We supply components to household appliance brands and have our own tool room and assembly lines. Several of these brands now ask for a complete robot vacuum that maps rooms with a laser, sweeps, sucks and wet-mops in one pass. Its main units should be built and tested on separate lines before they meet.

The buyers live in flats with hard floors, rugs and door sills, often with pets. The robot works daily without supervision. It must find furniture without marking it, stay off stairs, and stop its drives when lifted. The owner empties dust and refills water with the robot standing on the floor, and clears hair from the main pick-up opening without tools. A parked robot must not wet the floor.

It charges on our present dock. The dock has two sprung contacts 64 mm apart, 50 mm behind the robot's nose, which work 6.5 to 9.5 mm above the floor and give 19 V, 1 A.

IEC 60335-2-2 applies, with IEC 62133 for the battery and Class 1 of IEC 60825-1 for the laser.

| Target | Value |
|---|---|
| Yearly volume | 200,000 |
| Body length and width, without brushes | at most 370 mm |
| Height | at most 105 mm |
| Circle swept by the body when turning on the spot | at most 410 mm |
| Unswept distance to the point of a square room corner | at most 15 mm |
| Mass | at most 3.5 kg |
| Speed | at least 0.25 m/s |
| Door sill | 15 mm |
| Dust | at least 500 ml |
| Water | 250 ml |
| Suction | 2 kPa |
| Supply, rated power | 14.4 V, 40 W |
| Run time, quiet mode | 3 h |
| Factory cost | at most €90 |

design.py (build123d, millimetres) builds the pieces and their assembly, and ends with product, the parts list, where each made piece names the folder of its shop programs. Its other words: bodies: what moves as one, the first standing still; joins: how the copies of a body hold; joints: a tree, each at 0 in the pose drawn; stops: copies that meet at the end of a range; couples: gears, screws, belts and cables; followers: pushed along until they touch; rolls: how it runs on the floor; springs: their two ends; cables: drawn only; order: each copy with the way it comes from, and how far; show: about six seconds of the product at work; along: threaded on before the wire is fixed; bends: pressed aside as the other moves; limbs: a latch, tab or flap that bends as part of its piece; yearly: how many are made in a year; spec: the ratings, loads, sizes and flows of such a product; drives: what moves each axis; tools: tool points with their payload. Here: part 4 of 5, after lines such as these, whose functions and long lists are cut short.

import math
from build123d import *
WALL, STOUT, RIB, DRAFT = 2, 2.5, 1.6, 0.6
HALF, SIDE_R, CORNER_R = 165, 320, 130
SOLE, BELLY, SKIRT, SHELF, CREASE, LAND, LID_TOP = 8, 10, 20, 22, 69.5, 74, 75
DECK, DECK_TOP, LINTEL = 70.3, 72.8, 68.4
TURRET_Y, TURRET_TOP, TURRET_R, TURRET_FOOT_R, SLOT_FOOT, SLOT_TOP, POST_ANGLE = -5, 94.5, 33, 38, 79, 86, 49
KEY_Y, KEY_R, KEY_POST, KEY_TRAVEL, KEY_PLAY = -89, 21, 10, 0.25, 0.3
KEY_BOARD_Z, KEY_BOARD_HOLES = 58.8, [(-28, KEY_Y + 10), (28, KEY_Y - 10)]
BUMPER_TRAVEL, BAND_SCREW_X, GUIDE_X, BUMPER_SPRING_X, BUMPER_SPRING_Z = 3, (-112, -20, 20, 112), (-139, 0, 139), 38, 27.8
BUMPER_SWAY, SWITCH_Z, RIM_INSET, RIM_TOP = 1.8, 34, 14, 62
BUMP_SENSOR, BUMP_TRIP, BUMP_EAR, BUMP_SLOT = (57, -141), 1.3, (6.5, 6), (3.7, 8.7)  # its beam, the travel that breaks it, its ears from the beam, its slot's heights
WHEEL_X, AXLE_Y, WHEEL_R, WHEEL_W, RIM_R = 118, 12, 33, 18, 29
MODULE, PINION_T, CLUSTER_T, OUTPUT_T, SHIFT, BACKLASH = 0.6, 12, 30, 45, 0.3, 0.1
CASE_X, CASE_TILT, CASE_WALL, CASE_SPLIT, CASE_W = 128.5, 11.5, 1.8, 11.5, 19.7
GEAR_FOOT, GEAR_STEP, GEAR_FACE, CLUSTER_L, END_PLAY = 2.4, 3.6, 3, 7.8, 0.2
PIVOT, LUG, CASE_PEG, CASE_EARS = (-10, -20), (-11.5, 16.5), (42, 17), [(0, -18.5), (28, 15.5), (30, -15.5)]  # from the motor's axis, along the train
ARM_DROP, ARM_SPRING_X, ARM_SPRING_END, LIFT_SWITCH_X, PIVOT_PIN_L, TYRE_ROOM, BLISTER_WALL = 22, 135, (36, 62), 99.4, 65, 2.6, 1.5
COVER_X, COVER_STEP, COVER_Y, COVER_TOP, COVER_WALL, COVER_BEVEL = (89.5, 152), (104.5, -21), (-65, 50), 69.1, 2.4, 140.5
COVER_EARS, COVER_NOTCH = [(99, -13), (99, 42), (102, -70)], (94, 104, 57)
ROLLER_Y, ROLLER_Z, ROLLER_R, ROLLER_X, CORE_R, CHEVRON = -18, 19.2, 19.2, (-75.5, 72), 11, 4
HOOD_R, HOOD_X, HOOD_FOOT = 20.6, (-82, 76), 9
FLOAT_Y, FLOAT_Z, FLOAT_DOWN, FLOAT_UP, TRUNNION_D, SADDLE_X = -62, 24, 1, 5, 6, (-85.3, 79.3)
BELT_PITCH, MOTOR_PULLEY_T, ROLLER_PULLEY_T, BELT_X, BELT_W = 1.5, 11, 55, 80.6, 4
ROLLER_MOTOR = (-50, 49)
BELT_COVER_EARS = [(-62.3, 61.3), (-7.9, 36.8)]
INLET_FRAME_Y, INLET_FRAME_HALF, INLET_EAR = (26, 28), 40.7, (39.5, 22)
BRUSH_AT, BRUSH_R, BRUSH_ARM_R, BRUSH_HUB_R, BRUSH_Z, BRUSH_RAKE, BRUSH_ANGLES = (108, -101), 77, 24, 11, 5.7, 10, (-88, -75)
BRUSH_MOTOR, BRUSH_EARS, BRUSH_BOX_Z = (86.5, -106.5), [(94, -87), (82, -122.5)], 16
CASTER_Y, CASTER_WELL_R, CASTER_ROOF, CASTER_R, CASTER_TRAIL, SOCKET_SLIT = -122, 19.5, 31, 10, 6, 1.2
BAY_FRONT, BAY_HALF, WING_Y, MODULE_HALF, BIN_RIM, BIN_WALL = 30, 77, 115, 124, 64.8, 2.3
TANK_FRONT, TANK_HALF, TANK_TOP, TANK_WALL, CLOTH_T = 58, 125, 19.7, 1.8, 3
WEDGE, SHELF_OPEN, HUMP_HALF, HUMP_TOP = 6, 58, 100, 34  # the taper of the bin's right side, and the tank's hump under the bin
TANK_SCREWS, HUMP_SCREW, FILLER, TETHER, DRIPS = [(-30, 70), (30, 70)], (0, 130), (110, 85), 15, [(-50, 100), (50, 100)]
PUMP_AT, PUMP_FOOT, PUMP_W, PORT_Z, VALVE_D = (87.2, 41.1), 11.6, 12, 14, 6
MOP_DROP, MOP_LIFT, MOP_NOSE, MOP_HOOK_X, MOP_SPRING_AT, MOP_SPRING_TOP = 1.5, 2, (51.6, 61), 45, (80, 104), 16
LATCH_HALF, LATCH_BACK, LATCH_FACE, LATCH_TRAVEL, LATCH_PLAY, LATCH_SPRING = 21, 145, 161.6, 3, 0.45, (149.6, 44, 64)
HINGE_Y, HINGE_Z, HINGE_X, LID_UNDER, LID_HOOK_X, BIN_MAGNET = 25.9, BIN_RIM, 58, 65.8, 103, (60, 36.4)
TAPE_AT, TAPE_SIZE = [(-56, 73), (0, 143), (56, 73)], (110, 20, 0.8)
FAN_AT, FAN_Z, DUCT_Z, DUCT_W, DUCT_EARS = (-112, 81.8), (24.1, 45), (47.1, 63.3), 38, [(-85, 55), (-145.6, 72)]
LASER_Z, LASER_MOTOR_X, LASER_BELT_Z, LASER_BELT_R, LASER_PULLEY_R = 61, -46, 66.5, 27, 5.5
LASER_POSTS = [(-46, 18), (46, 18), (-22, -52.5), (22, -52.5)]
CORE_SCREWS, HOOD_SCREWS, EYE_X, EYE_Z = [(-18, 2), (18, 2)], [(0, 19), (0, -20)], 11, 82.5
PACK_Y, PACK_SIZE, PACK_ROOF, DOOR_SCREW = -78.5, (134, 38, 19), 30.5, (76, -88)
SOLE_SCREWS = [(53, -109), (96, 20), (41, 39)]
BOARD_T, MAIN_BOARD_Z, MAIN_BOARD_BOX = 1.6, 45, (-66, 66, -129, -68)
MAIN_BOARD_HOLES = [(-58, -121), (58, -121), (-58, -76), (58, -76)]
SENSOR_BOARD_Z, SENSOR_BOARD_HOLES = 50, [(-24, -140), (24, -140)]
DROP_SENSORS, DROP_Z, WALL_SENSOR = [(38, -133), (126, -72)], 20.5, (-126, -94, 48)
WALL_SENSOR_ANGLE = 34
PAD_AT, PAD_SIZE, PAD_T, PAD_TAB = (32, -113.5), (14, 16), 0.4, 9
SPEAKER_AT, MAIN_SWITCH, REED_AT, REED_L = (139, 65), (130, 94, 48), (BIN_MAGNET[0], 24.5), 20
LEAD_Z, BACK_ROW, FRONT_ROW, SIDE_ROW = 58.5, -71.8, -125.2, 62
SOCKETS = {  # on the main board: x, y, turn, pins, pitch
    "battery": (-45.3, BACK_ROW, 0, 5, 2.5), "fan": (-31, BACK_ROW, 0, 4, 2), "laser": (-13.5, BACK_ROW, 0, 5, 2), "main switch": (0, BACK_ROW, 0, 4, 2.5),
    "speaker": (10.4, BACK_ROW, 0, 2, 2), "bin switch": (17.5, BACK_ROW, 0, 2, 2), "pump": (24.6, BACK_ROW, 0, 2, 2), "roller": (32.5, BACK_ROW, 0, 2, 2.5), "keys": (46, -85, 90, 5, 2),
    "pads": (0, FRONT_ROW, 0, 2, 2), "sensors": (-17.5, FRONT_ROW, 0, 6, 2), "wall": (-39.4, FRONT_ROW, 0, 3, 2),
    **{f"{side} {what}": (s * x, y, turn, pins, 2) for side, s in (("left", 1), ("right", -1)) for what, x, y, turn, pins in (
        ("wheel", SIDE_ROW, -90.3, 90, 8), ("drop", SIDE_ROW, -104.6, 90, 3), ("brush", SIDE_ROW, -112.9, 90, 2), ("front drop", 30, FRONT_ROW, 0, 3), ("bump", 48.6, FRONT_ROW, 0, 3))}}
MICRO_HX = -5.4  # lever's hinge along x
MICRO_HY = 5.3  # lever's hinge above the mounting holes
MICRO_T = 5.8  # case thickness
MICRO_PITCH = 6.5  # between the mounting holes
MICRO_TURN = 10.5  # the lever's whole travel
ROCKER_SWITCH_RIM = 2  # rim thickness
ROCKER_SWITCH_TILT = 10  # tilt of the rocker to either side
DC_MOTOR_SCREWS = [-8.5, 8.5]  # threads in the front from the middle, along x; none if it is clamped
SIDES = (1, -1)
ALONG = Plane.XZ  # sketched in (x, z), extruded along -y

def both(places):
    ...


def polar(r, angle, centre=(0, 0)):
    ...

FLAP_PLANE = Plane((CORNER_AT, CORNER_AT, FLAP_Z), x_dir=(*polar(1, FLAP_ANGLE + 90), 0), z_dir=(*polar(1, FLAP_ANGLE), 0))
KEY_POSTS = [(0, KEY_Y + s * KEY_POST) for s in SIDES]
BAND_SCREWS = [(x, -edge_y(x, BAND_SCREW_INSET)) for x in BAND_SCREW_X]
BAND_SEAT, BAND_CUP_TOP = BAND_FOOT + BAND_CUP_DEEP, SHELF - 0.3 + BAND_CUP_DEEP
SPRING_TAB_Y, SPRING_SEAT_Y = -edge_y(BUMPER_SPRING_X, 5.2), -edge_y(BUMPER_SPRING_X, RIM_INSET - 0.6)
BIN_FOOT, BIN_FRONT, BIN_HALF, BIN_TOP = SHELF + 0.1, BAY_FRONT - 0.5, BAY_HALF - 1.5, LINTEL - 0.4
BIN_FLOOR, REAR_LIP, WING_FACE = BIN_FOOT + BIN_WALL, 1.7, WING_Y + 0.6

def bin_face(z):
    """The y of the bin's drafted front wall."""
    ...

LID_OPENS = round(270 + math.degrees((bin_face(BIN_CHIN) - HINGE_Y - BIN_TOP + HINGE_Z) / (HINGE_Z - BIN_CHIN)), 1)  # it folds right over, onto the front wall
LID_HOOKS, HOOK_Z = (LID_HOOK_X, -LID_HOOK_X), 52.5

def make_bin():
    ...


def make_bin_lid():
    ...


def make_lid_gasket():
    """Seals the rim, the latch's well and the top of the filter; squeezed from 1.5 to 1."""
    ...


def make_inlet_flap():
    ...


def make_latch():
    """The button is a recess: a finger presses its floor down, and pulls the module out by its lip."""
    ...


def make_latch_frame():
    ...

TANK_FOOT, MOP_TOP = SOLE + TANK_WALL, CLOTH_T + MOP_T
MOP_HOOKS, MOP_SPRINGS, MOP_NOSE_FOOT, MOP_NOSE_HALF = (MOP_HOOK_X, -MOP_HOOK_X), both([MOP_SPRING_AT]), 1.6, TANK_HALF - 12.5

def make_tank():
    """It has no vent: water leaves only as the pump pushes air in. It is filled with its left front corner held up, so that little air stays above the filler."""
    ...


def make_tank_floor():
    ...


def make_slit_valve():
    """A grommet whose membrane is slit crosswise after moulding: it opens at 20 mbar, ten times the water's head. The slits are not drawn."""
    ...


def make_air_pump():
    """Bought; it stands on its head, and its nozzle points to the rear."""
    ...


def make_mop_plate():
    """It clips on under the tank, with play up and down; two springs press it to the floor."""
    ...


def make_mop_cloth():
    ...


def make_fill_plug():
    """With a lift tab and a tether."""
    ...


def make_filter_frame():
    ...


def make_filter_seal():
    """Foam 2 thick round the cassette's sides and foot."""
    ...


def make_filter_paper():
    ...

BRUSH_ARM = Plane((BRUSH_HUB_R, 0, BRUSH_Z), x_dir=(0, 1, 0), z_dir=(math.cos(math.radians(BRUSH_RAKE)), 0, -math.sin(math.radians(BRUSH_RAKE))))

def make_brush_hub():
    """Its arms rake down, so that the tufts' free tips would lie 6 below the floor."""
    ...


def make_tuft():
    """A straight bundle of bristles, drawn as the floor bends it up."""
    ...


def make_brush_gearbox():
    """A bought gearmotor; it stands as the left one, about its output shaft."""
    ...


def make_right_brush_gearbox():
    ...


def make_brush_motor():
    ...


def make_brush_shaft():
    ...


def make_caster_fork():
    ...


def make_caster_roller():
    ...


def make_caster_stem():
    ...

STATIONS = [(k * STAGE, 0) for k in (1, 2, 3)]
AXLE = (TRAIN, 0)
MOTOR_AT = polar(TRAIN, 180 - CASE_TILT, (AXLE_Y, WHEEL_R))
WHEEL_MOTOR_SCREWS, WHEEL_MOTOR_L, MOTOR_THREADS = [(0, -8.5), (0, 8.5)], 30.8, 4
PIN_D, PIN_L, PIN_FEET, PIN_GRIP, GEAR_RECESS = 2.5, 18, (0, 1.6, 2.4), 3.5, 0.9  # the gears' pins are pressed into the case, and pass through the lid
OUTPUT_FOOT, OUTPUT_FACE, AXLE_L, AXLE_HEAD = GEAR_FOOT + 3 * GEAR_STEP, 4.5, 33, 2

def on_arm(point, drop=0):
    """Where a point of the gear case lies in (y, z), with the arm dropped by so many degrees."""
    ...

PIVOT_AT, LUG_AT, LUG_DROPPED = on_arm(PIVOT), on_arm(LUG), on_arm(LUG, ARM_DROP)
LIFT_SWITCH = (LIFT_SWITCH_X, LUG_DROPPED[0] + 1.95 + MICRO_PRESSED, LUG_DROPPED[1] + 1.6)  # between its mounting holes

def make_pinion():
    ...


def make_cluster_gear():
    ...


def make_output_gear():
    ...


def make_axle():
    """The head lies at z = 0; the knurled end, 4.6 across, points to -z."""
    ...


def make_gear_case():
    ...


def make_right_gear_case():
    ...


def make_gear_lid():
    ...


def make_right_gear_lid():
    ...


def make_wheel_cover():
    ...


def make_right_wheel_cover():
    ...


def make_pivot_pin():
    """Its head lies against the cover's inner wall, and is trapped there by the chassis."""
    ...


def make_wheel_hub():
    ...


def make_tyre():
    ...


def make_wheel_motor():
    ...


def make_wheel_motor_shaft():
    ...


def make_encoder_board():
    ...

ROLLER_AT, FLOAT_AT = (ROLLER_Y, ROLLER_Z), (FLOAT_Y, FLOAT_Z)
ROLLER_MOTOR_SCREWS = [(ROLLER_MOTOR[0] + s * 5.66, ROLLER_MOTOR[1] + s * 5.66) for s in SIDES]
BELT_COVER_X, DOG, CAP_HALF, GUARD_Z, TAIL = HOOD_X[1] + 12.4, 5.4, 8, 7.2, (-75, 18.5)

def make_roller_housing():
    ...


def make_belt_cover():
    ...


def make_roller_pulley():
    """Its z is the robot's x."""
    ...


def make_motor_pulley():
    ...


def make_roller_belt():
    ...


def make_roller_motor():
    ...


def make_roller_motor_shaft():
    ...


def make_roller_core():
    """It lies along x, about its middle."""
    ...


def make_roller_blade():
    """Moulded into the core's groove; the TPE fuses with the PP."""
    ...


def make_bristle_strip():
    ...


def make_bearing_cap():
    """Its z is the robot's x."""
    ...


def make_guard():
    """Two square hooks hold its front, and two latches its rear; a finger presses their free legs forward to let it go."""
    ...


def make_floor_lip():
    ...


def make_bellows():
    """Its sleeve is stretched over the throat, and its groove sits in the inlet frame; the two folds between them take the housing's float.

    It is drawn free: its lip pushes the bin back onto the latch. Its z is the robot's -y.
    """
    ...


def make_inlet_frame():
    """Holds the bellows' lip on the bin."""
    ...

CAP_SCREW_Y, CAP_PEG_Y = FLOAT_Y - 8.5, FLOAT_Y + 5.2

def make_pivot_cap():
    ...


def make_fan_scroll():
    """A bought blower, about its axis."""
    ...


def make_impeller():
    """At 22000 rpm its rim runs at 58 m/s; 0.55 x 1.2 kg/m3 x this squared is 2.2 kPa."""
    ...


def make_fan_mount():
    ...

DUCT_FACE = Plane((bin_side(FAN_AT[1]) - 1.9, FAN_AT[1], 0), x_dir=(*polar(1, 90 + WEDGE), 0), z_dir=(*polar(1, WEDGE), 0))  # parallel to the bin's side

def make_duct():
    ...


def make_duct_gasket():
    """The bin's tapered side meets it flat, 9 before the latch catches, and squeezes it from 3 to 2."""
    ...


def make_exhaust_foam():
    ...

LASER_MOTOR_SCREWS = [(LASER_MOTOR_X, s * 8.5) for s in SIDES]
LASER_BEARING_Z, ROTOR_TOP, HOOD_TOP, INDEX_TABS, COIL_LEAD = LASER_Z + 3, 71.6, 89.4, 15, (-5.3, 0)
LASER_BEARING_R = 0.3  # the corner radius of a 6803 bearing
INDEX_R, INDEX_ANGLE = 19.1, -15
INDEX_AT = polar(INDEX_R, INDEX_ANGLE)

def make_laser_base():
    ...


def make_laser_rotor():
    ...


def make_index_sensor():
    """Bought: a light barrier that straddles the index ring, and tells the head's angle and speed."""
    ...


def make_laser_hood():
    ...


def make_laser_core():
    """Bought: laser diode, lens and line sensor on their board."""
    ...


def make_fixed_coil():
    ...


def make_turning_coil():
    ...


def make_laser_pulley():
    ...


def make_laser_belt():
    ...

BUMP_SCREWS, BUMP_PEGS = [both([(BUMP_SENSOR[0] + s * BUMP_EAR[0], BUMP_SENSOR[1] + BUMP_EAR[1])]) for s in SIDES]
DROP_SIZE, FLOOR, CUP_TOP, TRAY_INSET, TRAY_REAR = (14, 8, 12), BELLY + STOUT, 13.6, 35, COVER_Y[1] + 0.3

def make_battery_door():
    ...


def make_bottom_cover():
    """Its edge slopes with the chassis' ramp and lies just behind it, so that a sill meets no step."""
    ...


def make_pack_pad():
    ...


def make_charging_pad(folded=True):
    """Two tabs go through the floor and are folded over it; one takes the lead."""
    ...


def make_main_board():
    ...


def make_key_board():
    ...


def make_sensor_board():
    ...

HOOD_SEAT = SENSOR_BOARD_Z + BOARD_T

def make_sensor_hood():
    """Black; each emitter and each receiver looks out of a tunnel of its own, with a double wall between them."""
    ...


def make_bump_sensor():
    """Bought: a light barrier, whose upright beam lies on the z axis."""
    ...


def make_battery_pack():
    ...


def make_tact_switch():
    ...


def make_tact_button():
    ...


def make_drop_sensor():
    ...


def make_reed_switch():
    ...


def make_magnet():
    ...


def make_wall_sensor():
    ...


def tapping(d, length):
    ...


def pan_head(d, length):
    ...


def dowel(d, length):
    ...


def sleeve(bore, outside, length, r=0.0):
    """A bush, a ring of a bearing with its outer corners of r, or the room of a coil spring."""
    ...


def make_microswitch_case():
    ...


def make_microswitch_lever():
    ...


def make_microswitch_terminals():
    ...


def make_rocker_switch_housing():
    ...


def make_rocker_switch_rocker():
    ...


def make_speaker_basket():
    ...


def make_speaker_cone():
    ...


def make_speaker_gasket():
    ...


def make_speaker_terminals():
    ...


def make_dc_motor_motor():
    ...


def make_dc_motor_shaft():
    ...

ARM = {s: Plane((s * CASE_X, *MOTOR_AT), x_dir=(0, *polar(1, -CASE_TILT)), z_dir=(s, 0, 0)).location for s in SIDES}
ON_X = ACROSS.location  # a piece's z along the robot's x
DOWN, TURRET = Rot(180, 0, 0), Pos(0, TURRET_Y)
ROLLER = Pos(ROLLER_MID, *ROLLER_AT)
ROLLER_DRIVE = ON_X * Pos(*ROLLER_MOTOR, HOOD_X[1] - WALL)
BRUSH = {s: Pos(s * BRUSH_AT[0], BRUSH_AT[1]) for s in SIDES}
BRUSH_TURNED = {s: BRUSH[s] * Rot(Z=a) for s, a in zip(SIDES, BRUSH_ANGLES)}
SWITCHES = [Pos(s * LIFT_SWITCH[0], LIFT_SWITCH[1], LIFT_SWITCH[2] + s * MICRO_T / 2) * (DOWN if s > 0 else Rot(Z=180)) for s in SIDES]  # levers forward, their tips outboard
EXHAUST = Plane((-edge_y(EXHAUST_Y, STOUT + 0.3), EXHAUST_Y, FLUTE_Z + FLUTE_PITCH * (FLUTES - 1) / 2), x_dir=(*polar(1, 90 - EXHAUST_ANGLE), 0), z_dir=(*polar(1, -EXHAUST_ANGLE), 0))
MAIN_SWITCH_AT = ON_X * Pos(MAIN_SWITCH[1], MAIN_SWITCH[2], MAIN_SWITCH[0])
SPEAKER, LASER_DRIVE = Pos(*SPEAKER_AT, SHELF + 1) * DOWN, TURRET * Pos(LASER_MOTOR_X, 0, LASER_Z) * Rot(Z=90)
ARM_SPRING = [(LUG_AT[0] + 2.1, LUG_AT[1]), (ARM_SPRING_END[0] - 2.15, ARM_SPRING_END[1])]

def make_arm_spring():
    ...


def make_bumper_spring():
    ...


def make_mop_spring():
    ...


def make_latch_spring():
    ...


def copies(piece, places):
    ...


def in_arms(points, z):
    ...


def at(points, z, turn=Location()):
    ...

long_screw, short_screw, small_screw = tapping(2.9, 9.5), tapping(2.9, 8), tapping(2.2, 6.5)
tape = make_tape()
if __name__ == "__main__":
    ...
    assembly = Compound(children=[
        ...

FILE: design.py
        *copies(long_screw, at(BAND_SCREWS, BAND_SEAT, DOWN)),  # Band screw
        *copies(make_bumper_spring(), at(both([(BUMPER_SPRING_X, SPRING_SEAT_Y)]), BUMPER_SPRING_Z, Rot(X=90))),  # Bumper spring
        Location() * make_wheel_cover(),  # Left wheel cover-1
        Location() * make_right_wheel_cover(),  # Right wheel cover-1
        *copies(long_screw, at(both(COVER_EARS), SHELF + 2)),  # Cover screw
        *copies(make_pivot_pin(), [Plane((s * COVER_X[0], *PIVOT_AT), z_dir=(s, 0, 0)).location for s in SIDES]),  # Pivot pin
        *copies(make_arm_spring(), [Plane((s * ARM_SPRING_X, *ARM_SPRING[0]), z_dir=Vector(0, *ARM_SPRING[1]) - Vector(0, *ARM_SPRING[0])).location for s in SIDES]),  # Arm spring
        ARM[1] * make_gear_case(),  # Left gear case-1
        ARM[-1] * make_right_gear_case(),  # Right gear case-1
        ARM[1] * make_gear_lid(),  # Left gear lid-1
        ARM[-1] * make_right_gear_lid(),  # Right gear lid-1
        *copies(small_screw, in_arms(CASE_EARS, CASE_SPLIT + 2)),  # Gear lid screw
        *copies(make_wheel_motor(), ARM.values()),  # Wheel motor
        *copies(make_wheel_motor_shaft(), ARM.values()),  # Wheel motor shaft
        *copies(make_encoder_board(), ARM.values()),  # Encoder
        *copies(pan_head(3, 5), in_arms(WHEEL_MOTOR_SCREWS, CASE_WALL)),  # Wheel motor screw
        *copies(make_pinion(), in_arms([(0, 0)], GEAR_FOOT - 0.2)),  # Pinion
        *copies(dowel(PIN_D, PIN_L), [ARM[s] * Pos(*p, z) for s in SIDES for p, z in zip(STATIONS, PIN_FEET)]),  # Gear pin
        *copies(make_cluster_gear(), [ARM[s] * Pos(*p, GEAR_FOOT + k * GEAR_STEP) for s in SIDES for k, p in enumerate(STATIONS)]),  # Cluster gear
        *copies(make_output_gear(), in_arms([AXLE], OUTPUT_FOOT)),  # Output gear
        *copies(make_axle(), in_arms([AXLE], OUTPUT_FOOT + OUTPUT_FACE - AXLE_HEAD)),  # Axle
        *copies(sleeve(5, 9, 5), in_arms([AXLE], -2.5) + in_arms([AXLE], OUTPUT_FOOT - 5.1)),  # Axle bush
        *copies(make_wheel_hub(), in_arms([AXLE], WHEEL_X - CASE_X)),  # Wheel hub
        *copies(make_tyre(), in_arms([AXLE], WHEEL_X - CASE_X)),  # Tyre
        Pos(0, CASTER_Y) * make_caster_stem(),  # Caster stem-1
        Pos(0, CASTER_Y) * make_caster_fork(),  # Caster fork-1
        Pos(-10, CASTER_Y + CASTER_TRAIL, CASTER_R) * ON_X * dowel(3, 20),  # Caster pin-1
        Pos(0, CASTER_Y + CASTER_TRAIL, CASTER_R) * ON_X * make_caster_roller(),  # Caster roller-1
        BRUSH[1] * make_brush_gearbox(),  # Left brush gearbox-1
        BRUSH[-1] * make_right_brush_gearbox(),  # Right brush gearbox-1
        *copies(make_brush_motor(), at(both([BRUSH_MOTOR]), BRUSH_BOX_Z + 12)),  # Brush motor
        *copies(make_brush_shaft(), BRUSH_TURNED.values()),  # Brush shaft
        *copies(long_screw, at(both(BRUSH_EARS), SHELF + 2)),  # Gearbox screw
        *copies(make_brush_hub(), BRUSH_TURNED.values()),  # Brush hub
        *copies(make_tuft(), [BRUSH_TURNED[s] * Rot(Z=120 * k) for s in SIDES for k in range(3)]),  # Tuft
        *copies(pan_head(2.5, 6), at(both([BRUSH_AT]), 6.6, DOWN)),  # Brush screw
        Location() * make_roller_housing(),  # Roller housing-1
        *copies(make_pivot_cap(), [Pos(X=x) for x in SADDLE_X]),  # Pivot cap
        *copies(long_screw, at([(x, CAP_SCREW_Y) for x in SADDLE_X], FLOAT_Z + 2)),  # Pivot cap screw
        ROLLER_DRIVE * make_roller_motor(),  # Roller motor-1
        ROLLER_DRIVE * make_roller_motor_shaft(),  # Roller motor shaft-1
        *copies(pan_head(2.5, 5), [ON_X * place for place in at(ROLLER_MOTOR_SCREWS, HOOD_X[1])]),  # Roller motor screw
        ON_X * Pos(*ROLLER_MOTOR, BELT_X) * make_motor_pulley(),  # Motor pulley-1
        ON_X * Pos(*ROLLER_AT) * make_roller_pulley(),  # Roller pulley-1
        Location() * make_roller_belt(),  # Roller belt-1
        ON_X * Pos(*ROLLER_AT, HOOD_X[1] - 1.2) * sleeve(11.2, 16, 5),  # Pulley bearing outer-1
        ON_X * Pos(*ROLLER_AT, HOOD_X[1] - 1.2) * sleeve(8, 11.1, 5),  # Pulley bearing inner-1
        Location() * make_belt_cover(),  # Belt cover-1
        *copies(small_screw, [ON_X * place for place in at(BELT_COVER_EARS, BELT_COVER_X - 3)]),  # Belt cover screw
        ROLLER * make_roller_core(),  # Roller core-1
        *copies(make_roller_blade(), [ROLLER * Rot(X=a) for a in (0, 180)]),  # Roller blade
        *copies(make_bristle_strip(), [ROLLER * Rot(X=a) for a in (90, 270)]),  # Bristle strip
        ON_X * Pos(*ROLLER_AT, ROLLER_X[0]) * sleeve(8.6, 16, 5),  # Roller bearing outer-1
        ON_X * Pos(*ROLLER_AT, ROLLER_X[0]) * sleeve(5, 8.5, 5),  # Roller bearing inner-1
        ON_X * Pos(*ROLLER_AT) * make_bearing_cap(),  # Bearing cap-1
        Location() * make_guard(),  # Guard-1
        Location() * make_floor_lip(),  # Floor lip-1
        ALONG.location * make_bellows(),  # Bellows-1
        Location() * make_inlet_frame(),  # Inlet frame-1
        *copies(long_screw, at(both([INLET_EAR]), SHELF + 2)),  # Inlet screw
        Pos(*FAN_AT) * make_fan_scroll(),  # Fan scroll-1
        Pos(*FAN_AT) * make_impeller(),  # Impeller-1
        *copies(make_fan_mount(), [Pos(*FAN_AT, z - 0.45) for z in (SHELF, FAN_Z[1])]),  # Fan mount
        EXHAUST.location * make_exhaust_foam(),  # Exhaust foam-1
        Location() * make_duct(),  # Duct-1
        DUCT_FACE.location * make_duct_gasket(),  # Duct gasket-1
        *copies(long_screw, at(DUCT_EARS, DUCT_Z[0] + 2)),  # Duct screw
        TURRET * make_laser_base(),  # Laser base-1
        *copies(long_screw, at(LASER_POSTS, LASER_Z + WALL)),  # Laser screw
        TURRET * Pos(Z=LASER_BEARING_Z) * sleeve(17, 19.9, 5),  # Laser bearing inner-1
        TURRET * Pos(Z=LASER_BEARING_Z) * sleeve(20, 26, 5, LASER_BEARING_R),  # Laser bearing outer-1
        TURRET * make_laser_rotor(),  # Laser rotor-1
        TURRET * Pos(*INDEX_AT, ROTOR_TOP - 1.8) * Rot(Z=INDEX_ANGLE) * make_index_sensor(),  # Index sensor-1
        TURRET * make_laser_core(),  # Ranging core-1
        TURRET * make_laser_hood(),  # Laser hood-1
        *copies(small_screw, [TURRET * place for place in at(CORE_SCREWS, EYE_Z - 4) + at(HOOD_SCREWS, HOOD_TOP)]),  # Head screw
        TURRET * make_fixed_coil(),  # Fixed coil-1
        TURRET * make_turning_coil(),  # Turning coil-1
        LASER_DRIVE * make_dc_motor_motor(),  # Laser motor-1
        LASER_DRIVE * make_dc_motor_shaft(),  # Laser motor shaft-1
        *copies(pan_head(2, 4), [TURRET * place for place in at(LASER_MOTOR_SCREWS, LASER_Z + WALL)]),  # Laser motor screw
        TURRET * Pos(LASER_MOTOR_X, 0, LASER_BELT_Z) * make_laser_pulley(),  # Laser pulley-1
        TURRET * Pos(Z=LASER_BELT_Z) * make_laser_belt(),  # Laser belt-1
        Location() * make_bin(),  # Bin-1
        Location() * make_bin_lid(),  # Bin lid-1
        Pos(Z=LID_UNDER - 1.5) * make_lid_gasket(),  # Lid gasket-1
        Pos(*BIN_MAGNET, BIN_FOOT + 0.1) * make_magnet(),  # Magnet-1
        *copies(dowel(2, 10), [Pos(s * (HINGE_X - 1) - 5, HINGE_Y, HINGE_Z) * ON_X for s in SIDES]),  # Hinge pin
        Pos(0, bin_face(0) + BIN_WALL + 0.5) * Rot(X=90 + DRAFT) * make_inlet_flap(),  # Inlet flap-1
        Location() * make_filter_frame(),  # Filter frame-1
        Location() * make_filter_seal(),  # Filter seal-1
        Location() * make_filter_paper(),  # Filter paper-1
        Location() * make_latch(),  # Latch-1
        Location() * make_latch_frame(),  # Latch frame-1
        Pos(0, *LATCH_SPRING[:2]) * make_latch_spring(),  # Latch spring-1
        Location() * make_tank(),  # Tank-1
        Location() * make_tank_floor(),  # Tank floor-1
        *copies(long_screw, at(TANK_SCREWS, BIN_FLOOR) + at([HUMP_SCREW], HUMP_TOP + BIN_WALL)),  # Tank screw
        *copies(make_slit_valve(), at(DRIPS, TANK_FOOT, DOWN) + at([(PUMP_AT[0], TANK_FRONT + 0.05)], PORT_Z, Rot(X=-90))),  # Slit valve
        Pos(*PUMP_AT, PUMP_FOOT) * make_air_pump(),  # Air pump-1
        Pos(*FILLER) * make_fill_plug(),  # Fill plug-1
        Location() * make_mop_plate(),  # Mop plate-1
        *copies(make_mop_spring(), at(MOP_SPRINGS, MOP_TOP)),  # Mop spring
        *copies(tape, at(TAPE_AT, CLOTH_T + TAPE_SIZE[2])),  # Hook tape
        *copies(tape, at(TAPE_AT, CLOTH_T)),  # Loop tape
        Location() * make_mop_cloth(),  # Mop cloth-1
        Pos(0, PACK_Y, BELLY) * make_battery_pack(),  # Battery pack-1
        Pos(0, PACK_Y - 5, PACK_ROOF - 2) * make_pack_pad(),  # Pack pad-1
        Location() * make_battery_door(),  # Battery door-1
        *copies(short_screw, at(both([DOOR_SCREW]), CUP_TOP - 1.8, DOWN)),  # Door screw
        Location() * make_bottom_cover(),  # Bottom cover-1
        *copies(short_screw, at(both(SOLE_SCREWS), CUP_TOP - 1.8, DOWN)),  # Bottom screw
        *copies(make_charging_pad(), at(both([PAD_AT]), SOLE)),  # Charging pad
        Pos(Z=MAIN_BOARD_Z) * make_main_board(),  # Main board-1
        Pos(Z=SENSOR_BOARD_Z) * make_sensor_board(),  # Sensor board-1
        Location() * make_sensor_hood(),  # Sensor hood-1
        Pos(Z=KEY_BOARD_Z) * make_key_board(),  # Key board-1
        *copies(long_screw, at(MAIN_BOARD_HOLES, MAIN_BOARD_Z + BOARD_T) + at(SENSOR_BOARD_HOLES, HOOD_SEAT + 1.6)),  # Board screw
        *copies(small_screw, at(KEY_BOARD_HOLES, KEY_BOARD_Z, DOWN)),  # Key board screw
        *copies(make_tact_switch(), at(KEY_POSTS, KEY_BOARD_Z + BOARD_T)),  # Key switch
        *copies(make_tact_button(), at(KEY_POSTS, KEY_BOARD_Z + BOARD_T)),  # Key switch button
        *copies(make_microswitch_case(), SWITCHES),  # Microswitch
        *copies(make_microswitch_terminals(), SWITCHES),  # Microswitch terminals
        *copies(make_microswitch_lever(), SWITCHES),  # Microswitch lever
        *copies(tapping(1.8, 10), at(both([(LIFT_SWITCH[0] + MICRO_PITCH / 2, LIFT_SWITCH[1])]), LIFT_SWITCH[2] - MICRO_T / 2, DOWN)),  # Switch screw
        *copies(make_bump_sensor(), at(both([BUMP_SENSOR]), SWITCH_Z)),  # Bump sensor
        *copies(small_screw, at(BUMP_SCREWS, SWITCH_Z + 1.6)),  # Bump sensor screw
        Pos(*REED_AT, SWITCH_Z - REED_L) * make_reed_switch(),  # Reed switch-1
        MAIN_SWITCH_AT * make_rocker_switch_housing(),  # Main switch-1
        MAIN_SWITCH_AT * make_rocker_switch_rocker(),  # Rocker-1
        SPEAKER * make_speaker_basket(),  # Speaker-1
        SPEAKER * make_speaker_cone(),  # Speaker cone-1
        SPEAKER * make_speaker_gasket(),  # Speaker gasket-1
        SPEAKER * make_speaker_terminals(),  # Speaker terminals-1
        *copies(make_drop_sensor(), at(both(DROP_SENSORS), DROP_Z)),  # Drop sensor
        Pos(*WALL_SENSOR) * Rot(Z=WALL_SENSOR_ANGLE) * make_wall_sensor(),  # Wall sensor-1
        Pos(*WALL_SENSOR) * Pos(Z=1.8) * long_screw,  # Wall sensor screw-1
    ])


# ---------------------------------------------------------------- product

def made(material, finish, *names, **more):
    return {name: {"folder": name.lower().replace(" ", "_"), "material": material, "finish": finish, **more} for name in names}


def bought(what, material, finish, **grams):
    """The pieces of one bought unit, with their masses."""
    return {name.replace("_", " "): {"bought": what, "material": material, "finish": finish, "grams": g} for name, g in grams.items()}


def standard(what, *names):
    return {name: {"bought": what} for name in names}


def tapped(places, d, pitch, z0=0, z1=-MOTOR_THREADS):
    return [{"male": False, "d": d, "pitch": pitch, "from": [x, y, z0], "to": [x, y, z1]} for x, y in places]


def some(name, *numbers):
    return [f"{name}-{n}" for n in numbers]


def one(*names):
    return [f"{name}-1" for name in names]


def put(what, way=None, travel=60, **more):
    return {"put": [what] if isinstance(what, str) else what, **({"from": list(way), "travel": travel} if way else {}), **more}


def group(name, steps):
    return {"group": name, "steps": steps}


def joint(name, kind, on, where, axis, span=None, moves=None, **more):
    return {"name": name, "type": kind, "on": on, "moves": moves or name, "at": list(where), "axis": list(axis), **({"range": span} if span else {}), **more}


WHITE, GREY, BLACK, SMOKE = "#f4f4f2 plastic", "#8f9193 plastic", "#1c1c1e plastic", "#343638 plastic"
MICROSWITCH, FILTER = "subminiature microswitch with a long leaf lever, 13 x 6, 3 A, PCB", "HEPA filter cassette 60 x 39 x 10 with a foam edge"
X, Y, Z, LESS_X, LESS_Y, LESS_Z = (1, 0, 0), (0, 1, 0), (0, 0, 1), (-1, 0, 0), (0, -1, 0), (0, 0, -1)

pieces = {
    **made("PC-ABS V0", "#dcdcda plastic", "Chassis", "Battery door"),
    **made("PC", "clear", "Light pipe"),
    **made("ABS", WHITE, "Top shell", "Bumper"),
    **made("ABS", "#fbfbfb plastic", "Lid"),
    **made("ABS", "#a4a6a8 plastic", "Trim ring"),
    **made("PC-ABS", WHITE, "Turret", "Turret top"),
    **made("ABS", "#e2e2e2 plastic", "Key"),
    **made("ABS", GREY, "Lower band"),
    **made("PC", "#0a0a0c plastic", "Window"),
    **made("silicone", "#2e2e30 rubber", "Switch flap", "Bellows", "Fill plug", "Slit valve"),
    **made("ABS", BLACK, "Left wheel cover", "Right wheel cover", "Left gear case", "Right gear case", "Left gear lid", "Right gear lid", "Wheel hub",
           "Bottom cover", "Roller housing", "Guard", "Inlet frame", "Duct", "Tank", "Tank floor", "Mop plate", "Sensor hood", "Laser base", "Laser rotor", "Laser hood"),
    **made("acetal (POM)", "#f0ead8 plastic", "Cluster gear", "Roller pulley", "Laser pulley", "Pivot cap", "Bearing cap"),
    **made("PA6", "#d9d2b8 plastic", "Pinion"),
    **made("PA6-GF30", "#d9d2b8 plastic", "Output gear"),
    **made("acetal (POM)", BLACK, "Caster fork", "Latch", "Belt cover"),
    **made("PA6", WHITE, "Caster roller"),
    **made("cold-heading steel C10C", "zinc steel", "Axle", "Caster stem"),
    **made("TPE", "#3a3a3c rubber", "Tyre", "Floor lip"),
    **made("TPU", "black rubber", "Brush hub"),
    **made("TPE", "#e0641e rubber", "Roller blade"),
    **made("PP", GREY, "Roller core"),
    **made("PC", SMOKE, "Bin", "Bin lid", "Latch frame"),
    **made("rubber", "black rubber", "Inlet flap"),
    **made("foam", "black foam", "Fan mount", "Duct gasket", "Exhaust foam", "Pack pad", "Lid gasket"),
    **made("fabric", "#4a4c50 fabric", "Mop cloth"),
    **made("brass C260", "nickel", "Charging pad", set=True),
    **made("spring steel", "steel", "Arm spring", "Bumper spring", "Latch spring"),
    **made("stainless steel 304", "steel", "Mop spring"),
    **made("FR4", "green", "Main board", "Sensor board", "Key board"),
    **bought("brushed DC motor 370 with knurled shaft and Hall encoder, 14.4 V, 6000 rpm, 3 W", "steel", "zinc steel", Wheel_motor=51, Wheel_motor_shaft=2, Encoder=2),
    **bought("small brushed DC motor 385, 14.4 V, 6500 rpm, 9 W", "steel", "zinc steel", Roller_motor=75, Roller_motor_shaft=1),
    **bought("small brushed DC motor 300 with knurled shaft, 3 V, 3500 rpm", "steel", "zinc steel", Laser_motor=21.6, Laser_motor_shaft=0.24),
    **bought("side brush gear motor, 14.4 V, 50:1, 150 rpm, 1 W", "steel", "zinc steel", Brush_motor=30, Brush_shaft=1.5),
    **bought("side brush gear motor, 14.4 V, 50:1, 150 rpm, 1 W", "abs", BLACK, Left_brush_gearbox=14, Right_brush_gearbox=14),
    **bought("brushless fan motor with scroll and driver, 14.4 V 22 W, 22000 rpm, 2 kPa", "pbt", BLACK, Fan_scroll=120, Impeller=30),
    **bought("micro diaphragm air pump 12 x 12 x 29, 5 V 0.5 W, 0.2 l/min, 30 kPa", "pbt", BLACK, Air_pump=9),
    **bought("laser ranging core, 5 V 0.6 W, class 1, 8 m", "abs", BLACK, Ranging_core=18),
    **bought("rotary coupler: coil pair with optical data link, 5 V", "copper", "copper", Fixed_coil=3, Turning_coil=2),
    **bought("lithium-ion battery pack 14.4 V 3350 mAh, four 18650 cells with protection board and thermistor", "pvc", "#1f63c8 plastic", Battery_pack=210),
    **bought(MICROSWITCH, "pbt", BLACK, Microswitch=0.45),
    **bought(MICROSWITCH, "stainless steel 301", "stainless steel", Microswitch_lever=0.25),
    **bought(MICROSWITCH, "brass", "silver-plated", Microswitch_terminals=0.066),
    **bought("reed sensor 5 x 20, potted, normally open, 10 to 15 AT", "pbt", BLACK, Reed_switch=0.8),
    **bought("slotted photo interrupter, 3 mm gap, 5 V", "pc", BLACK, Index_sensor=0.2),
    **bought("slotted photo interrupter with ears and lead, 5 mm gap, 3.3 V", "pc", BLACK, Bump_sensor=1),
    **bought("tactile switch 6 x 6 x 5, surface mount, 1.6 N", "pa6", BLACK, Key_switch=0.25, Key_switch_button=0.03),
    **bought("rectangular rocker switch 21 x 15, cut-out 19.2 x 13, 1-pole, 6 A", "pa66", BLACK, Main_switch=2.8, Rocker=0.9),
    **bought("small loudspeaker 20 x 4, 8 ohm, 0.5 W", "zinc steel", "zinc steel", Speaker=2.4),
    **bought("small loudspeaker 20 x 4, 8 ohm, 0.5 W", "polyester film", "black", Speaker_cone=0.08, Speaker_gasket=0.04, Speaker_terminals=0.01),
    **bought("self-adhesive flexible Wi-Fi antenna, 2.4 GHz", "polyimide", BLACK, Antenna=0.4),
    **bought("infrared drop sensor, 3.3 V", "pc", BLACK, Drop_sensor=2),
    **bought("infrared wall distance sensor, 3.3 V", "pc", BLACK, Wall_sensor=2),
    **bought(FILTER, "pp", WHITE, Filter_frame=5, Filter_paper=3),
    **bought(FILTER, "foam", "black foam", Filter_seal=0.2),
    **bought("nylon bristle tuft", "nylon", BLACK, Tuft=0.3),
    **bought("nylon bristle strip with a barbed back", "nylon", BLACK, Bristle_strip=2),
    **bought("low-profile hook-and-loop tape 20 wide, 1.6 mated", "nylon", BLACK, Hook_tape=0.8, Loop_tape=0.8),
    **bought("timing pulley 1.5 mm pitch, 11 teeth, bore 2.3", "brass", "brass", Motor_pulley=0.9),
    **bought("timing belt round-tooth 1.5 mm, 4 wide, endless, 93 teeth", "rubber", "black rubber", Roller_belt=0.6),
    **bought("round drive belt 1.5 mm, endless, 195 long", "polyurethane", "black rubber", Laser_belt=0.4),
    **bought("sintered bronze bush 5 x 9 x 5", "sintered bronze", "bronze", Axle_bush=1.45),
    **standard("BEARING 688", "Pulley bearing outer", "Pulley bearing inner"),
    **standard("BEARING 625", "Roller bearing outer", "Roller bearing inner"),
    **standard("BEARING 6803", "Laser bearing outer", "Laser bearing inner"),
    **standard("TAPPING 2.9x9.5", "Shell screw", "Band screw", "Cover screw", "Gearbox screw", "Pivot cap screw", "Inlet screw", "Duct screw", "Laser screw", "Tank screw", "Board screw", "Wall sensor screw"),
    **standard("TAPPING 2.9x8", "Door screw", "Bottom screw"),
    **standard("TAPPING 1.8x10", "Switch screw"),
    **standard("TAPPING 2.2x6.5", "Gear lid screw", "Belt cover screw", "Head screw", "Key board screw", "Bump sensor screw"),
    **standard("MAGNET 6x3", "Magnet"),
    # Every machine screw carries a patch of thread locker; pins, axles and motor shafts are drawn without their knurls
    **standard("ISO7045 M3x5", "Wheel motor screw"),
    **standard("ISO7045 M2.5x5", "Roller motor screw"),
    **standard("ISO7045 M2.5x6", "Brush screw"),
    **standard("ISO7045 M2x4", "Laser motor screw"),
    **bought("flat-headed pin 4 x 65, knurled under its head", "stainless steel 304", "steel", Pivot_pin=6.7),
    **bought("pin 3 x 20 with a knurled end", "stainless steel 304", "steel", Caster_pin=1.1),
    **standard("ISO2338 2.5x18", "Gear pin"),
    **bought("knurled hinge pin 2 x 10", "stainless steel 304", "steel", Hinge_pin=0.25),
}
pieces["Wheel motor"]["threads"] = tapped(WHEEL_MOTOR_SCREWS, 3, 0.5)
pieces["Roller motor"]["threads"] = tapped([(x - ROLLER_MOTOR[0], y - ROLLER_MOTOR[1]) for x, y in ROLLER_MOTOR_SCREWS], 2.5, 0.45)
pieces["Laser motor"]["threads"] = tapped([(x, 0) for x in DC_MOTOR_SCREWS], 2, 0.4, 0, -3)

pieces["Brush shaft"]["threads"] = tapped([(0, 0)], 2.5, 0.45, 8.4, 14)
pieces["Encoder"]["finish"] = "green"
for thin in ("Roller belt", "Laser belt", "Speaker cone", "Bellows", "Microswitch lever"):
    pieces[thin]["flexible"] = True

bodies = {
    "frame": one("Chassis"),
    "bumper": one("Bumper", "Window", "Lower band") + some("Band screw", 1, 2, 3, 4),
    "caster": one("Caster fork", "Caster pin"),
    "caster roller": one("Caster roller"),
    "roller housing": one("Roller housing", "Roller motor", "Roller belt", "Pulley bearing outer", "Belt cover", "Roller bearing inner", "Bearing cap", "Guard", "Floor lip")
    + some("Roller motor screw", 1, 2) + some("Belt cover screw", 1, 2),
    "roller": one("Roller core", "Roller pulley", "Pulley bearing inner", "Roller bearing outer") + some("Roller blade", 1, 2) + some("Bristle strip", 1, 2),
    "roller rotor": one("Roller motor shaft", "Motor pulley"),
    "fan": one("Impeller"),
    "laser": one("Laser rotor", "Laser bearing outer", "Ranging core", "Laser hood", "Turning coil", "Index sensor") + some("Head screw", 1, 2, 3, 4),
    "laser rotor": one("Laser motor shaft", "Laser pulley"),
    "module": one("Bin", "Inlet flap", "Filter frame", "Filter paper", "Filter seal", "Magnet", "Latch frame", "Latch spring", "Tank", "Tank floor", "Fill plug")
    + some("Hinge pin", 1, 2) + some("Tank screw", 1, 2, 3) + some("Slit valve", 1, 2, 3),
    "mop": one("Mop plate", "Mop cloth") + some("Mop spring", 1, 2) + some("Hook tape", 1, 2, 3) + some("Loop tape", 1, 2, 3),
    "bin lid": one("Bin lid", "Lid gasket"),
    "latch": one("Latch"),
    "home key": one("Key", "Key switch button"),
    "power key": ["Key-2", "Key switch button-2"],
    "main switch": one("Rocker"),
}
MODULE_OUT, HOOK_BEND = 290, 7  # it is free after 140; its lid then has room to fold over, once two fingers have bent the hooks forward
limbs = [{"name": f"{side} lid hook", "of": "Bin lid-1", "box": [[x - 6, WING_FACE - 7, HOOK_Z - 7], [x + 6, WING_FACE + 1, LID_UNDER - 0.2]], "at": [x, WING_FACE - 2.3, LID_UNDER], "axis": list(LESS_X), "range": [0, HOOK_BEND]}
         for side, x in zip(("left", "right"), LID_HOOKS)]
joints = [
    joint("bumper", "slide", "frame", (0, -HALF + 8, SHELF), Y, [0, BUMPER_TRAVEL]),  # struck at a corner it also sways and yaws a little
    joint("caster", "hinge", "frame", (0, CASTER_Y, CASTER_ROOF - 4), Z),
    joint("caster roller", "hinge", "caster", (0, CASTER_Y + CASTER_TRAIL, CASTER_R), X),
    joint("roller housing", "hinge", "frame", (0, *FLOAT_AT), X, [-FLOAT_DOWN, FLOAT_UP], holds_by="load", lifted=True),
    joint("roller", "hinge", "roller housing", (0, *ROLLER_AT), X),
    joint("roller rotor", "hinge", "roller housing", (HOOD_X[1], *ROLLER_MOTOR), X),
    joint("fan", "hinge", "frame", (*FAN_AT, FAN_Z[0] + 6), LESS_Z),
    joint("laser", "hinge", "frame", (0, TURRET_Y, LASER_BELT_Z), Z),
    joint("laser rotor", "hinge", "frame", (LASER_MOTOR_X, TURRET_Y, LASER_Z), Z),
    joint("module", "slide", "frame", (0, 90, SHELF), Y, [-LATCH_PLAY, MODULE_OUT], comes_out=True, after={"latch": LATCH_TRAVEL}),
    joint("mop", "slide", "module", (0, MOP_SPRING_AT[1], SOLE), Z, [-MOP_DROP, MOP_LIFT], holds_by="load", lifted=True),
    joint("latch", "slide", "module", (0, LATCH_SPRING[0], 55), LESS_Z, [0, LATCH_TRAVEL]),
    joint("bin lid", "hinge", "module", (0, HINGE_Y, HINGE_Z), X, [0, LID_OPENS], after={"latch": LATCH_TRAVEL, "module": MODULE_OUT, **{limb["name"]: HOOK_BEND for limb in limbs}},
          holds_by="hand", lifted=True),  # its two hooks keep it shut; freed of them, it swings
    joint("home key", "slide", "frame", (*KEY_POSTS[0], DECK), LESS_Z, [0, KEY_TRAVEL], holds_by=["Key switch button-1", "Key switch-1"]),
    joint("power key", "slide", "frame", (*KEY_POSTS[1], DECK), LESS_Z, [0, KEY_TRAVEL], holds_by=["Key switch button-2", "Key switch-2"]),
    joint("main switch", "hinge", "frame", (MAIN_SWITCH[0] + ROCKER_SWITCH_RIM / 2, *MAIN_SWITCH[1:]), Z, [0, 2 * ROCKER_SWITCH_TILT], holds_by=one("Rocker", "Main switch")),
]
stops = [
    {"joint": "bumper", "at": 0, "between": one("Lower band", "Chassis")},
    {"joint": "bumper", "at": BUMPER_TRAVEL, "between": one("Lower band", "Chassis")},
    {"joint": "roller housing", "at": -FLOAT_DOWN, "between": one("Roller housing", "Chassis")},
    {"joint": "roller housing", "at": FLOAT_UP, "between": one("Roller housing", "Chassis")},
    {"joint": "module", "at": -LATCH_PLAY, "between": one("Bin", "Chassis")},
    {"joint": "mop", "at": -MOP_DROP, "between": one("Mop plate", "Tank floor")},
    {"joint": "mop", "at": MOP_LIFT, "between": one("Mop plate", "Tank floor")},
    {"joint": "latch", "at": 0, "between": one("Latch", "Latch frame")},
    {"joint": "latch", "at": LATCH_TRAVEL, "between": one("Latch", "Latch frame")},
    {"joint": "bin lid", "at": 0, "between": one("Bin lid", "Bin")},
    {"joint": "bin lid", "at": LID_OPENS, "between": one("Bin lid", "Bin")},
]
couples = [
    {"follows": "roller rotor", "drive": "roller", "between": one("Motor pulley", "Roller pulley"), "belt": "Roller belt-1"},
    {"follows": "laser rotor", "drive": "laser", "between": one("Laser pulley", "Laser rotor"), "belt": "Laser belt-1"},
]
drives = [
    {"joint": "roller", "by": one("Roller motor", "Roller motor shaft"), "rated": 0.04, "peak": 0.2, "speed": 6600},
    {"joint": "laser", "by": one("Laser motor", "Laser motor shaft"), "rated": 0.002, "peak": 0.008, "speed": 1980},
    {"joint": "fan", "by": one("Fan scroll", "Impeller"), "rated": 0.007, "peak": 0.014, "speed": 132000},
]
followers = []
bends = [one("Bellows", "Bin"), one("Bellows", "Roller housing")]
springs = [{"copy": "Latch spring-1", "from": ["module", [0, *LATCH_SPRING[:2]]], "to": ["latch", [0, LATCH_SPRING[0], LATCH_SPRING[2]]]},
           *[{"copy": f"Mop spring-{n}", "from": ["module", [*at, MOP_SPRING_TOP]], "to": ["mop", [*at, MOP_TOP]]} for n, at in enumerate(MOP_SPRINGS, 1)]]
joins = [
    [*one("Lid", "Top shell"), "glue"], [*one("Antenna", "Top shell"), "glue"], [*one("Turret top", "Turret"), "weld"], [*one("Switch flap", "Top shell"), "snap"], [*one("Window", "Bumper"), "glue"],
    [*one("Caster stem", "Chassis"), "snap"], [*one("Caster pin", "Caster fork"), "press"],
    # The roller's two bearings also lie captive between shoulders; the crush ribs of their seats are not drawn
    [*one("Motor pulley", "Roller motor shaft"), "press"], [*one("Pulley bearing outer", "Roller housing"), "press"], [*one("Pulley bearing inner", "Roller pulley"), "press"],
    [*one("Roller bearing outer", "Roller core"), "press"], [*one("Roller bearing inner", "Bearing cap"), "press"],
    *[[f"{strip}-{n}", "Roller core-1", how] for strip, how in (("Roller blade", "overmould"), ("Bristle strip", "press")) for n in (1, 2)],
    [*one("Guard", "Roller housing"), "snap"],
    [*one("Floor lip", "Guard"), "overmould"], [*one("Bellows", "Inlet frame"), "snap"], [*one("Air pump", "Chassis"), "glue"],
    [*one("Duct gasket", "Duct"), "glue"], [*one("Fan mount", "Chassis"), "glue"], ["Fan mount-2", "Fan scroll-1", "glue"], [*one("Exhaust foam", "Top shell"), "glue"], [*one("Pack pad", "Chassis"), "glue"],
    [*one("Laser bearing inner", "Laser base"), "glue"], [*one("Laser bearing outer", "Laser rotor"), "glue"], [*one("Laser pulley", "Laser motor shaft"), "press"],
    [*one("Fixed coil", "Laser base"), "glue"], [*one("Turning coil", "Laser rotor"), "glue"], [*one("Index sensor", "Laser rotor"), "glue"],
    [*one("Inlet flap", "Bin"), "glue"],  # only along its top edge: the draught lifts the rest
    [*one("Lid gasket", "Bin lid"), "glue"], [*one("Magnet", "Bin"), "glue"], [*one("Latch frame", "Bin"), "weld"], [*one("Tank floor", "Tank"), "weld"], [*one("Fill plug", "Tank"), "snap"],
    *[[valve, wall, "snap"] for valve, wall in zip(some("Slit valve", 1, 2, 3), one("Tank floor", "Tank floor", "Tank"))],
    *[[f"Hook tape-{n}", "Mop plate-1", "glue"] for n in (1, 2, 3)], *[[f"Loop tape-{n}", "Mop cloth-1", "sew"] for n in (1, 2, 3)],
    [*one("Reed switch", "Chassis"), "glue"], *[[f"Drop sensor-{n}", "Chassis-1", "glue"] for n in (1, 2, 3, 4)],
    [*one("Main switch", "Chassis"), "snap"], [*one("Speaker gasket", "Chassis"), "glue"],
]
modules = []
for n, s, side in ((1, 1, "left"), (2, -1, "right")):
    Side, out, inward = side.capitalize(), (s, 0, 0), (-s, 0, 0)
    case, lid, cover, brush_box = one(f"{Side} gear case", f"{Side} gear lid", f"{Side} wheel cover", f"{Side} brush gearbox")
    own = lambda *names: [f"{name}-{n}" for name in names]
    three = lambda name: some(name, 3 * n - 2, 3 * n - 1, 3 * n)
    arm, wheel, brush, gears = f"{side} arm", f"{side} wheel", f"{side} brush", [f"{side} gear {k}" for k in (1, 2, 3)]
    bushes, motor_screws, lift = some("Axle bush", n, n + 2), some("Wheel motor screw", 2 * n - 1, 2 * n), own("Microswitch", "Microswitch lever", "Microswitch terminals")
    bodies |= {
        arm: [case, lid, *own("Wheel motor", "Encoder"), *bushes, *motor_screws, *three("Gear pin"), *three("Gear lid screw")],
        wheel: own("Tyre", "Wheel hub", "Axle", "Output gear"),
        f"{side} rotor": own("Wheel motor shaft", "Pinion"),
        **{gear: [copy] for gear, copy in zip(gears, three("Cluster gear"))},
        brush: own("Brush shaft", "Brush hub", "Brush screw") + three("Tuft"),
        f"{side} lift switch": lift[1:2],
    }
    joints += [
        joint(arm, "hinge", "frame", (s * WHEEL_X, *PIVOT_AT), LESS_X, [0, ARM_DROP], holds_by="load", lifted=True),
        joint(wheel, "hinge", arm, (s * CASE_X, AXLE_Y, WHEEL_R), X),
        joint(f"{side} rotor", "hinge", arm, (s * CASE_X, *MOTOR_AT), X),
        *[joint(gear, "hinge", arm, (s * (CASE_X + GEAR_FOOT + k * GEAR_STEP + CLUSTER_L / 2), *on_arm(STATIONS[k])), X) for k, gear in enumerate(gears)],
        joint(brush, "hinge", "frame", (s * BRUSH_AT[0], BRUSH_AT[1], BRUSH_BOX_Z + 4), (0, 0, -s)),
        joint(f"{side} lift switch", "hinge", "frame", (s * (LIFT_SWITCH[0] + MICRO_HX), LIFT_SWITCH[1] - MICRO_HY, LIFT_SWITCH[2]), (0, 0, s), [0, MICRO_TURN]),
    ]
    stops += [{"joint": arm, "at": 0, "between": [lid, cover]}, {"joint": arm, "at": ARM_DROP, "between": [case, cover]}]
    train = [*own("Output gear"), *three("Cluster gear")[::-1], *own("Pinion")]
    turning = [wheel, *gears[::-1], f"{side} rotor"]
    couples += [{"follows": turning[k + 1], "drive": turning[k], "ratio": -(CLUSTER_T if k else OUTPUT_T) / PINION_T, "between": [train[k + 1], train[k]]} for k in range(4)]
    drives += [{"joint": wheel, "by": own("Wheel motor", "Wheel motor shaft"), "rated": 0.15, "peak": 0.6, "speed": 520},
               {"joint": brush, "by": [brush_box, *own("Brush shaft")], "rated": 0.03, "peak": 0.1, "speed": 900}]
    followers += [{"joint": f"{side} lift switch", "between": [lift[1], case], "toward": -1}]
    bends += [[lift[1], case]]
    springs += [{"copy": f"Arm spring-{n}", "from": [arm, [s * ARM_SPRING_X, *ARM_SPRING[0]]], "to": ["frame", [s * ARM_SPRING_X, *ARM_SPRING[1]]]},
                {"copy": f"Bumper spring-{n}", "from": ["frame", [s * BUMPER_SPRING_X, SPRING_SEAT_Y, BUMPER_SPRING_Z]], "to": ["bumper", [s * BUMPER_SPRING_X, SPRING_TAB_Y, BUMPER_SPRING_Z]]}]
    joins += [*[[copy, case, "press"] for copy in bushes], [*own("Pinion", "Wheel motor shaft"), "press"], [*own("Axle", "Output gear"), "press"],
              [*own("Axle", "Wheel hub"), "press"], [*own("Tyre", "Wheel hub"), "overmould"], [*own("Pivot pin"), cover, "press"],
              *[[tuft, *own("Brush hub"), "overmould"] for tuft in three("Tuft")], [*own("Key switch"), "Key board-1", "solder"], [*own("Hinge pin"), "Bin-1", "press"],
              *[[pin, case, "press"] for pin in three("Gear pin")], [*own("Mop spring"), "Mop plate-1", "press"], [*own("Charging pad"), "Chassis-1", "stake"]]
    modules += [
        group(f"{side} tyre and hub", [put(own("Wheel hub")), put(own("Tyre"), inward, 25)]),
        group(f"{side} gearbox", [
            put(case), put(bushes[0], inward), put(bushes[1], out), put(own("Wheel motor", "Wheel motor shaft", "Encoder"), inward), put(motor_screws, out), put(own("Pinion"), out),
            put(three("Gear pin"), out), *[put(gear, out) for gear in three("Cluster gear")], put(own("Output gear"), out), put(own("Axle"), out), put(own("Arm spring"), out), put(lid, out),
            put(three("Gear lid screw"), out), put(f"@{side} tyre and hub", inward)]),
        # The lid shuts the spring's front eye in; once the pin is in, a hook draws the rear eye through the cover's notch and over its barb. It is drawn stretched
        group(f"{side} wheel module", [put(cover), put(lift, LESS_Z), put(own("Switch screw"), LESS_Z), put(f"@{side} gearbox", LESS_Z, 80), put(own("Pivot pin"), inward, 70)]),
        group(f"{side} side brush", [put(own("Brush hub")), *[put(tuft, BRUSH_ARM.z_dir.rotate(Axis.Z, BRUSH_ANGLES[n - 1] + 120 * k), 25) for k, tuft in enumerate(three("Tuft"))]]),
    ]

order = modules + [
    group("caster", [put("Caster fork-1"), put("Caster stem-1", LESS_Z), put("Caster roller-1", LESS_Z), put("Caster pin-1", X)]),
    group("roller", [put("Roller core-1"), put("Roller blade-1", Z), put("Roller blade-2", LESS_Z), put("Bristle strip-1", LESS_Y), put("Bristle strip-2", Y),
                     put(one("Roller bearing outer", "Roller bearing inner"), LESS_X), put("Bearing cap-1", LESS_X)]),
    group("bellows", [put("Inlet frame-1"), put("Bellows-1", Y)]),
    group("guard", [put("Guard-1"), put("Floor lip-1", LESS_Z)]),
    # The belts are endless and are slipped over their pulleys; in service the roller tilts off its dog, and the pulley stays
    group("roller unit", [put("Roller housing-1"), put(one("Pulley bearing outer", "Pulley bearing inner"), X), put(one("Roller motor", "Roller motor shaft"), LESS_X, 30),
                          put(some("Roller motor screw", 1, 2), X), put("Motor pulley-1", X), put("@roller", LESS_Z), put("@guard", LESS_Z), put("Roller pulley-1", X),
                          put("Roller belt-1", in_place="wound"), put("Belt cover-1", X), put(some("Belt cover screw", 1, 2), X), put("@bellows", Y)]),
    group("laser rotor", [put("Laser rotor-1"), put("Index sensor-1", LESS_Z)]),
    group("laser", [put("Laser base-1"), put(one("Laser motor", "Laser motor shaft"), LESS_Z), put(some("Laser motor screw", 1, 2), Z), put("Laser pulley-1", Z),
                    put(one("Laser bearing inner", "Laser bearing outer"), Z), put(one("Fixed coil", "Turning coil"), Z), put("@laser rotor", Z), put("Laser belt-1", in_place="wound"),
                    put("Ranging core-1", Z), put(some("Head screw", 1, 2), Z), put("Laser hood-1", Z), put(some("Head screw", 3, 4), Z)]),
    group("key board", [put("Key board-1"), *[put([f"Key switch-{n}", f"Key switch button-{n}"], Z) for n in (1, 2)]]),
    group("top", [put("Top shell-1"), put("Antenna-1", LESS_Z), put("Exhaust foam-1", path=[[10, -2, 0], [0, 0, -60]]), put("@key board", LESS_Z), put(some("Key board screw", 1, 2), LESS_Z), put("Key-1", Z), put("Key-2", Z), put("Light pipe-1", Z), put("Turret-1", Z), put("Turret top-1", Z),
                  put("Trim ring-1", Z), put("Lid-1", Z)]),
    group("bumper", [put("Bumper-1"), put("Window-1", LESS_Y, 140)]),
    group("tank floor", [put("Tank floor-1"), put(some("Slit valve", 1, 2), Z)]),
    group("tank", [put("Tank-1"), put("Slit valve-3", LESS_Y), put("@tank floor", LESS_Z), put("Fill plug-1", Z)]),
    group("mop", [put("Mop plate-1"), put(some("Mop spring", 1, 2), Z), *[put([f"Hook tape-{n}", f"Loop tape-{n}"], LESS_Z) for n in (1, 2, 3)], put("Mop cloth-1", LESS_Z)]),
    group("bin lid", [put("Bin lid-1"), put("Lid gasket-1", LESS_Z)]),
    group("module", [put("Bin-1"), put("Magnet-1", LESS_Z), put("@tank", LESS_Z), put(some("Tank screw", 1, 2, 3), Z), put("Inlet flap-1", path=[[0, 3, 0], [0, 0, 50]]), put(one("Filter frame", "Filter paper", "Filter seal"), Z),
                     put("Latch spring-1", Z), put("Latch-1", Z), put("Latch frame-1", Y), put("@bin lid", path=[[0, -1.5, 0], [0, 0, 50]]), put("Hinge pin-1", X), put("Hinge pin-2", LESS_X),
                     put("@mop", turn={"at": [0, TANK_FRONT, TANK_FOOT + MOP_DROP], "axis": list(X), "angle": -9}, path=[[0, -2, 0], [0, 0, -40]])]),  # hooked in at the front, and swung up until its clip snaps
    put("Chassis-1"), put(some("Charging pad", 1, 2), LESS_Z), put(some("Drop sensor", 1, 2, 3, 4), Z), put("@caster", LESS_Z),
    put(one("Left brush gearbox", "Brush motor", "Brush shaft"), Z), put(["Right brush gearbox-1", "Brush motor-2", "Brush shaft-2"], Z), put(some("Gearbox screw", 1, 2, 3, 4), Z),
    put("@roller unit", Z, 80), put(some("Inlet screw", 1, 2), Z), put(some("Pivot cap", 1, 2), path=[[0, 0, 6], [0, -12, 0], [0, 0, 60]]), put(some("Pivot cap screw", 1, 2), Z),
    put("@left wheel module", Z, 80), put("@right wheel module", Z, 80), put(some("Cover screw", *range(1, 7)), Z),
    put("Fan mount-1", Z), put(one("Fan scroll", "Impeller"), Z), put("Fan mount-2", Z), put("Duct-1", Z), put(some("Duct screw", 1, 2), Z), put("Duct gasket-1", X),
    put("Air pump-1", Z), put(some("Bump sensor", 1, 2), Z), put(some("Bump sensor screw", 1, 2), Z), put("Reed switch-1", Z),
    put(one("Main switch", "Rocker"), X), put(one("Speaker", "Speaker cone", "Speaker gasket", "Speaker terminals"), Z), put("Wall sensor-1", Z), put("Wall sensor screw-1", Z),
    put(one("Main board", "Sensor board"), Z), put("Sensor hood-1", Z), put(some("Board screw", *range(1, 7)), Z), put("@laser", Z), put(some("Laser screw", 1, 2, 3, 4), Z),
    put("@top", Z, 90), put(some("Shell screw", *range(1, 7)), LESS_Z), put("Switch flap-1", FLAP_PLANE.z_dir),
    put(some("Bumper spring", 1, 2), LESS_Y), put("@bumper", LESS_Y, 170), put("Lower band-1", path=[[0, 0, -6.5], [0, -30, 0], [0, 0, -40]]), put(some("Band screw", 1, 2, 3, 4), LESS_Z),
    put("Bottom cover-1", LESS_Z), put(some("Bottom screw", *range(1, 7)), LESS_Z),
    put("Pack pad-1", LESS_Z), put("Battery pack-1", LESS_Z), put("Battery door-1", LESS_Z), put(some("Door screw", 1, 2), LESS_Z),
    put("@left side brush", LESS_Z), put("@right side brush", LESS_Z), put(some("Brush screw", 1, 2), LESS_Z),
    put("@module", Y, 150),  # the keeper presses the latch down by its ramp on the way in
]


def lead(d, colour, *corners, moves=None, free=0):
    """A cable along straight runs with round bends. Its start lies on the body that moves, and the first free bends hang loose."""
    points = [Vector(p) for p in corners]
    ways = [(b - a).normalized() for a, b in zip(points, points[1:])]
    through = [(points[0], ways[0])]
    for k, (corner, u, v) in enumerate(zip(points[1:], ways, ways[1:])):
        reach = 3.1 * d * math.tan(math.radians(u.get_angle(v)) / 2)
        through += [(corner - u * reach, u)] * (k >= free) + [(corner + v * reach, v)] * (k >= free - 1)
    through.append((points[-1], ways[-1]))
    rounded = lambda v, digits: [round(c, digits) for c in v]
    return {"d": d, "finish": f"{colour} rubber", "through": [[moves if moves and k == 0 else "frame", rounded(p, 2), rounded(u, 3)] for k, (p, u) in enumerate(through)]}


def plugged(name, pin=0.0, z=LEAD_Z):
    """The last corner and the end of a lead that drops into a socket of the main board, so many pins from its middle."""
    x, y, turn, _, pitch = SOCKETS[name]
    at_pin = polar(pin * pitch, turn, (x, y))
    return (*at_pin, z), (*at_pin, MAIN_BOARD_Z + BOARD_T)
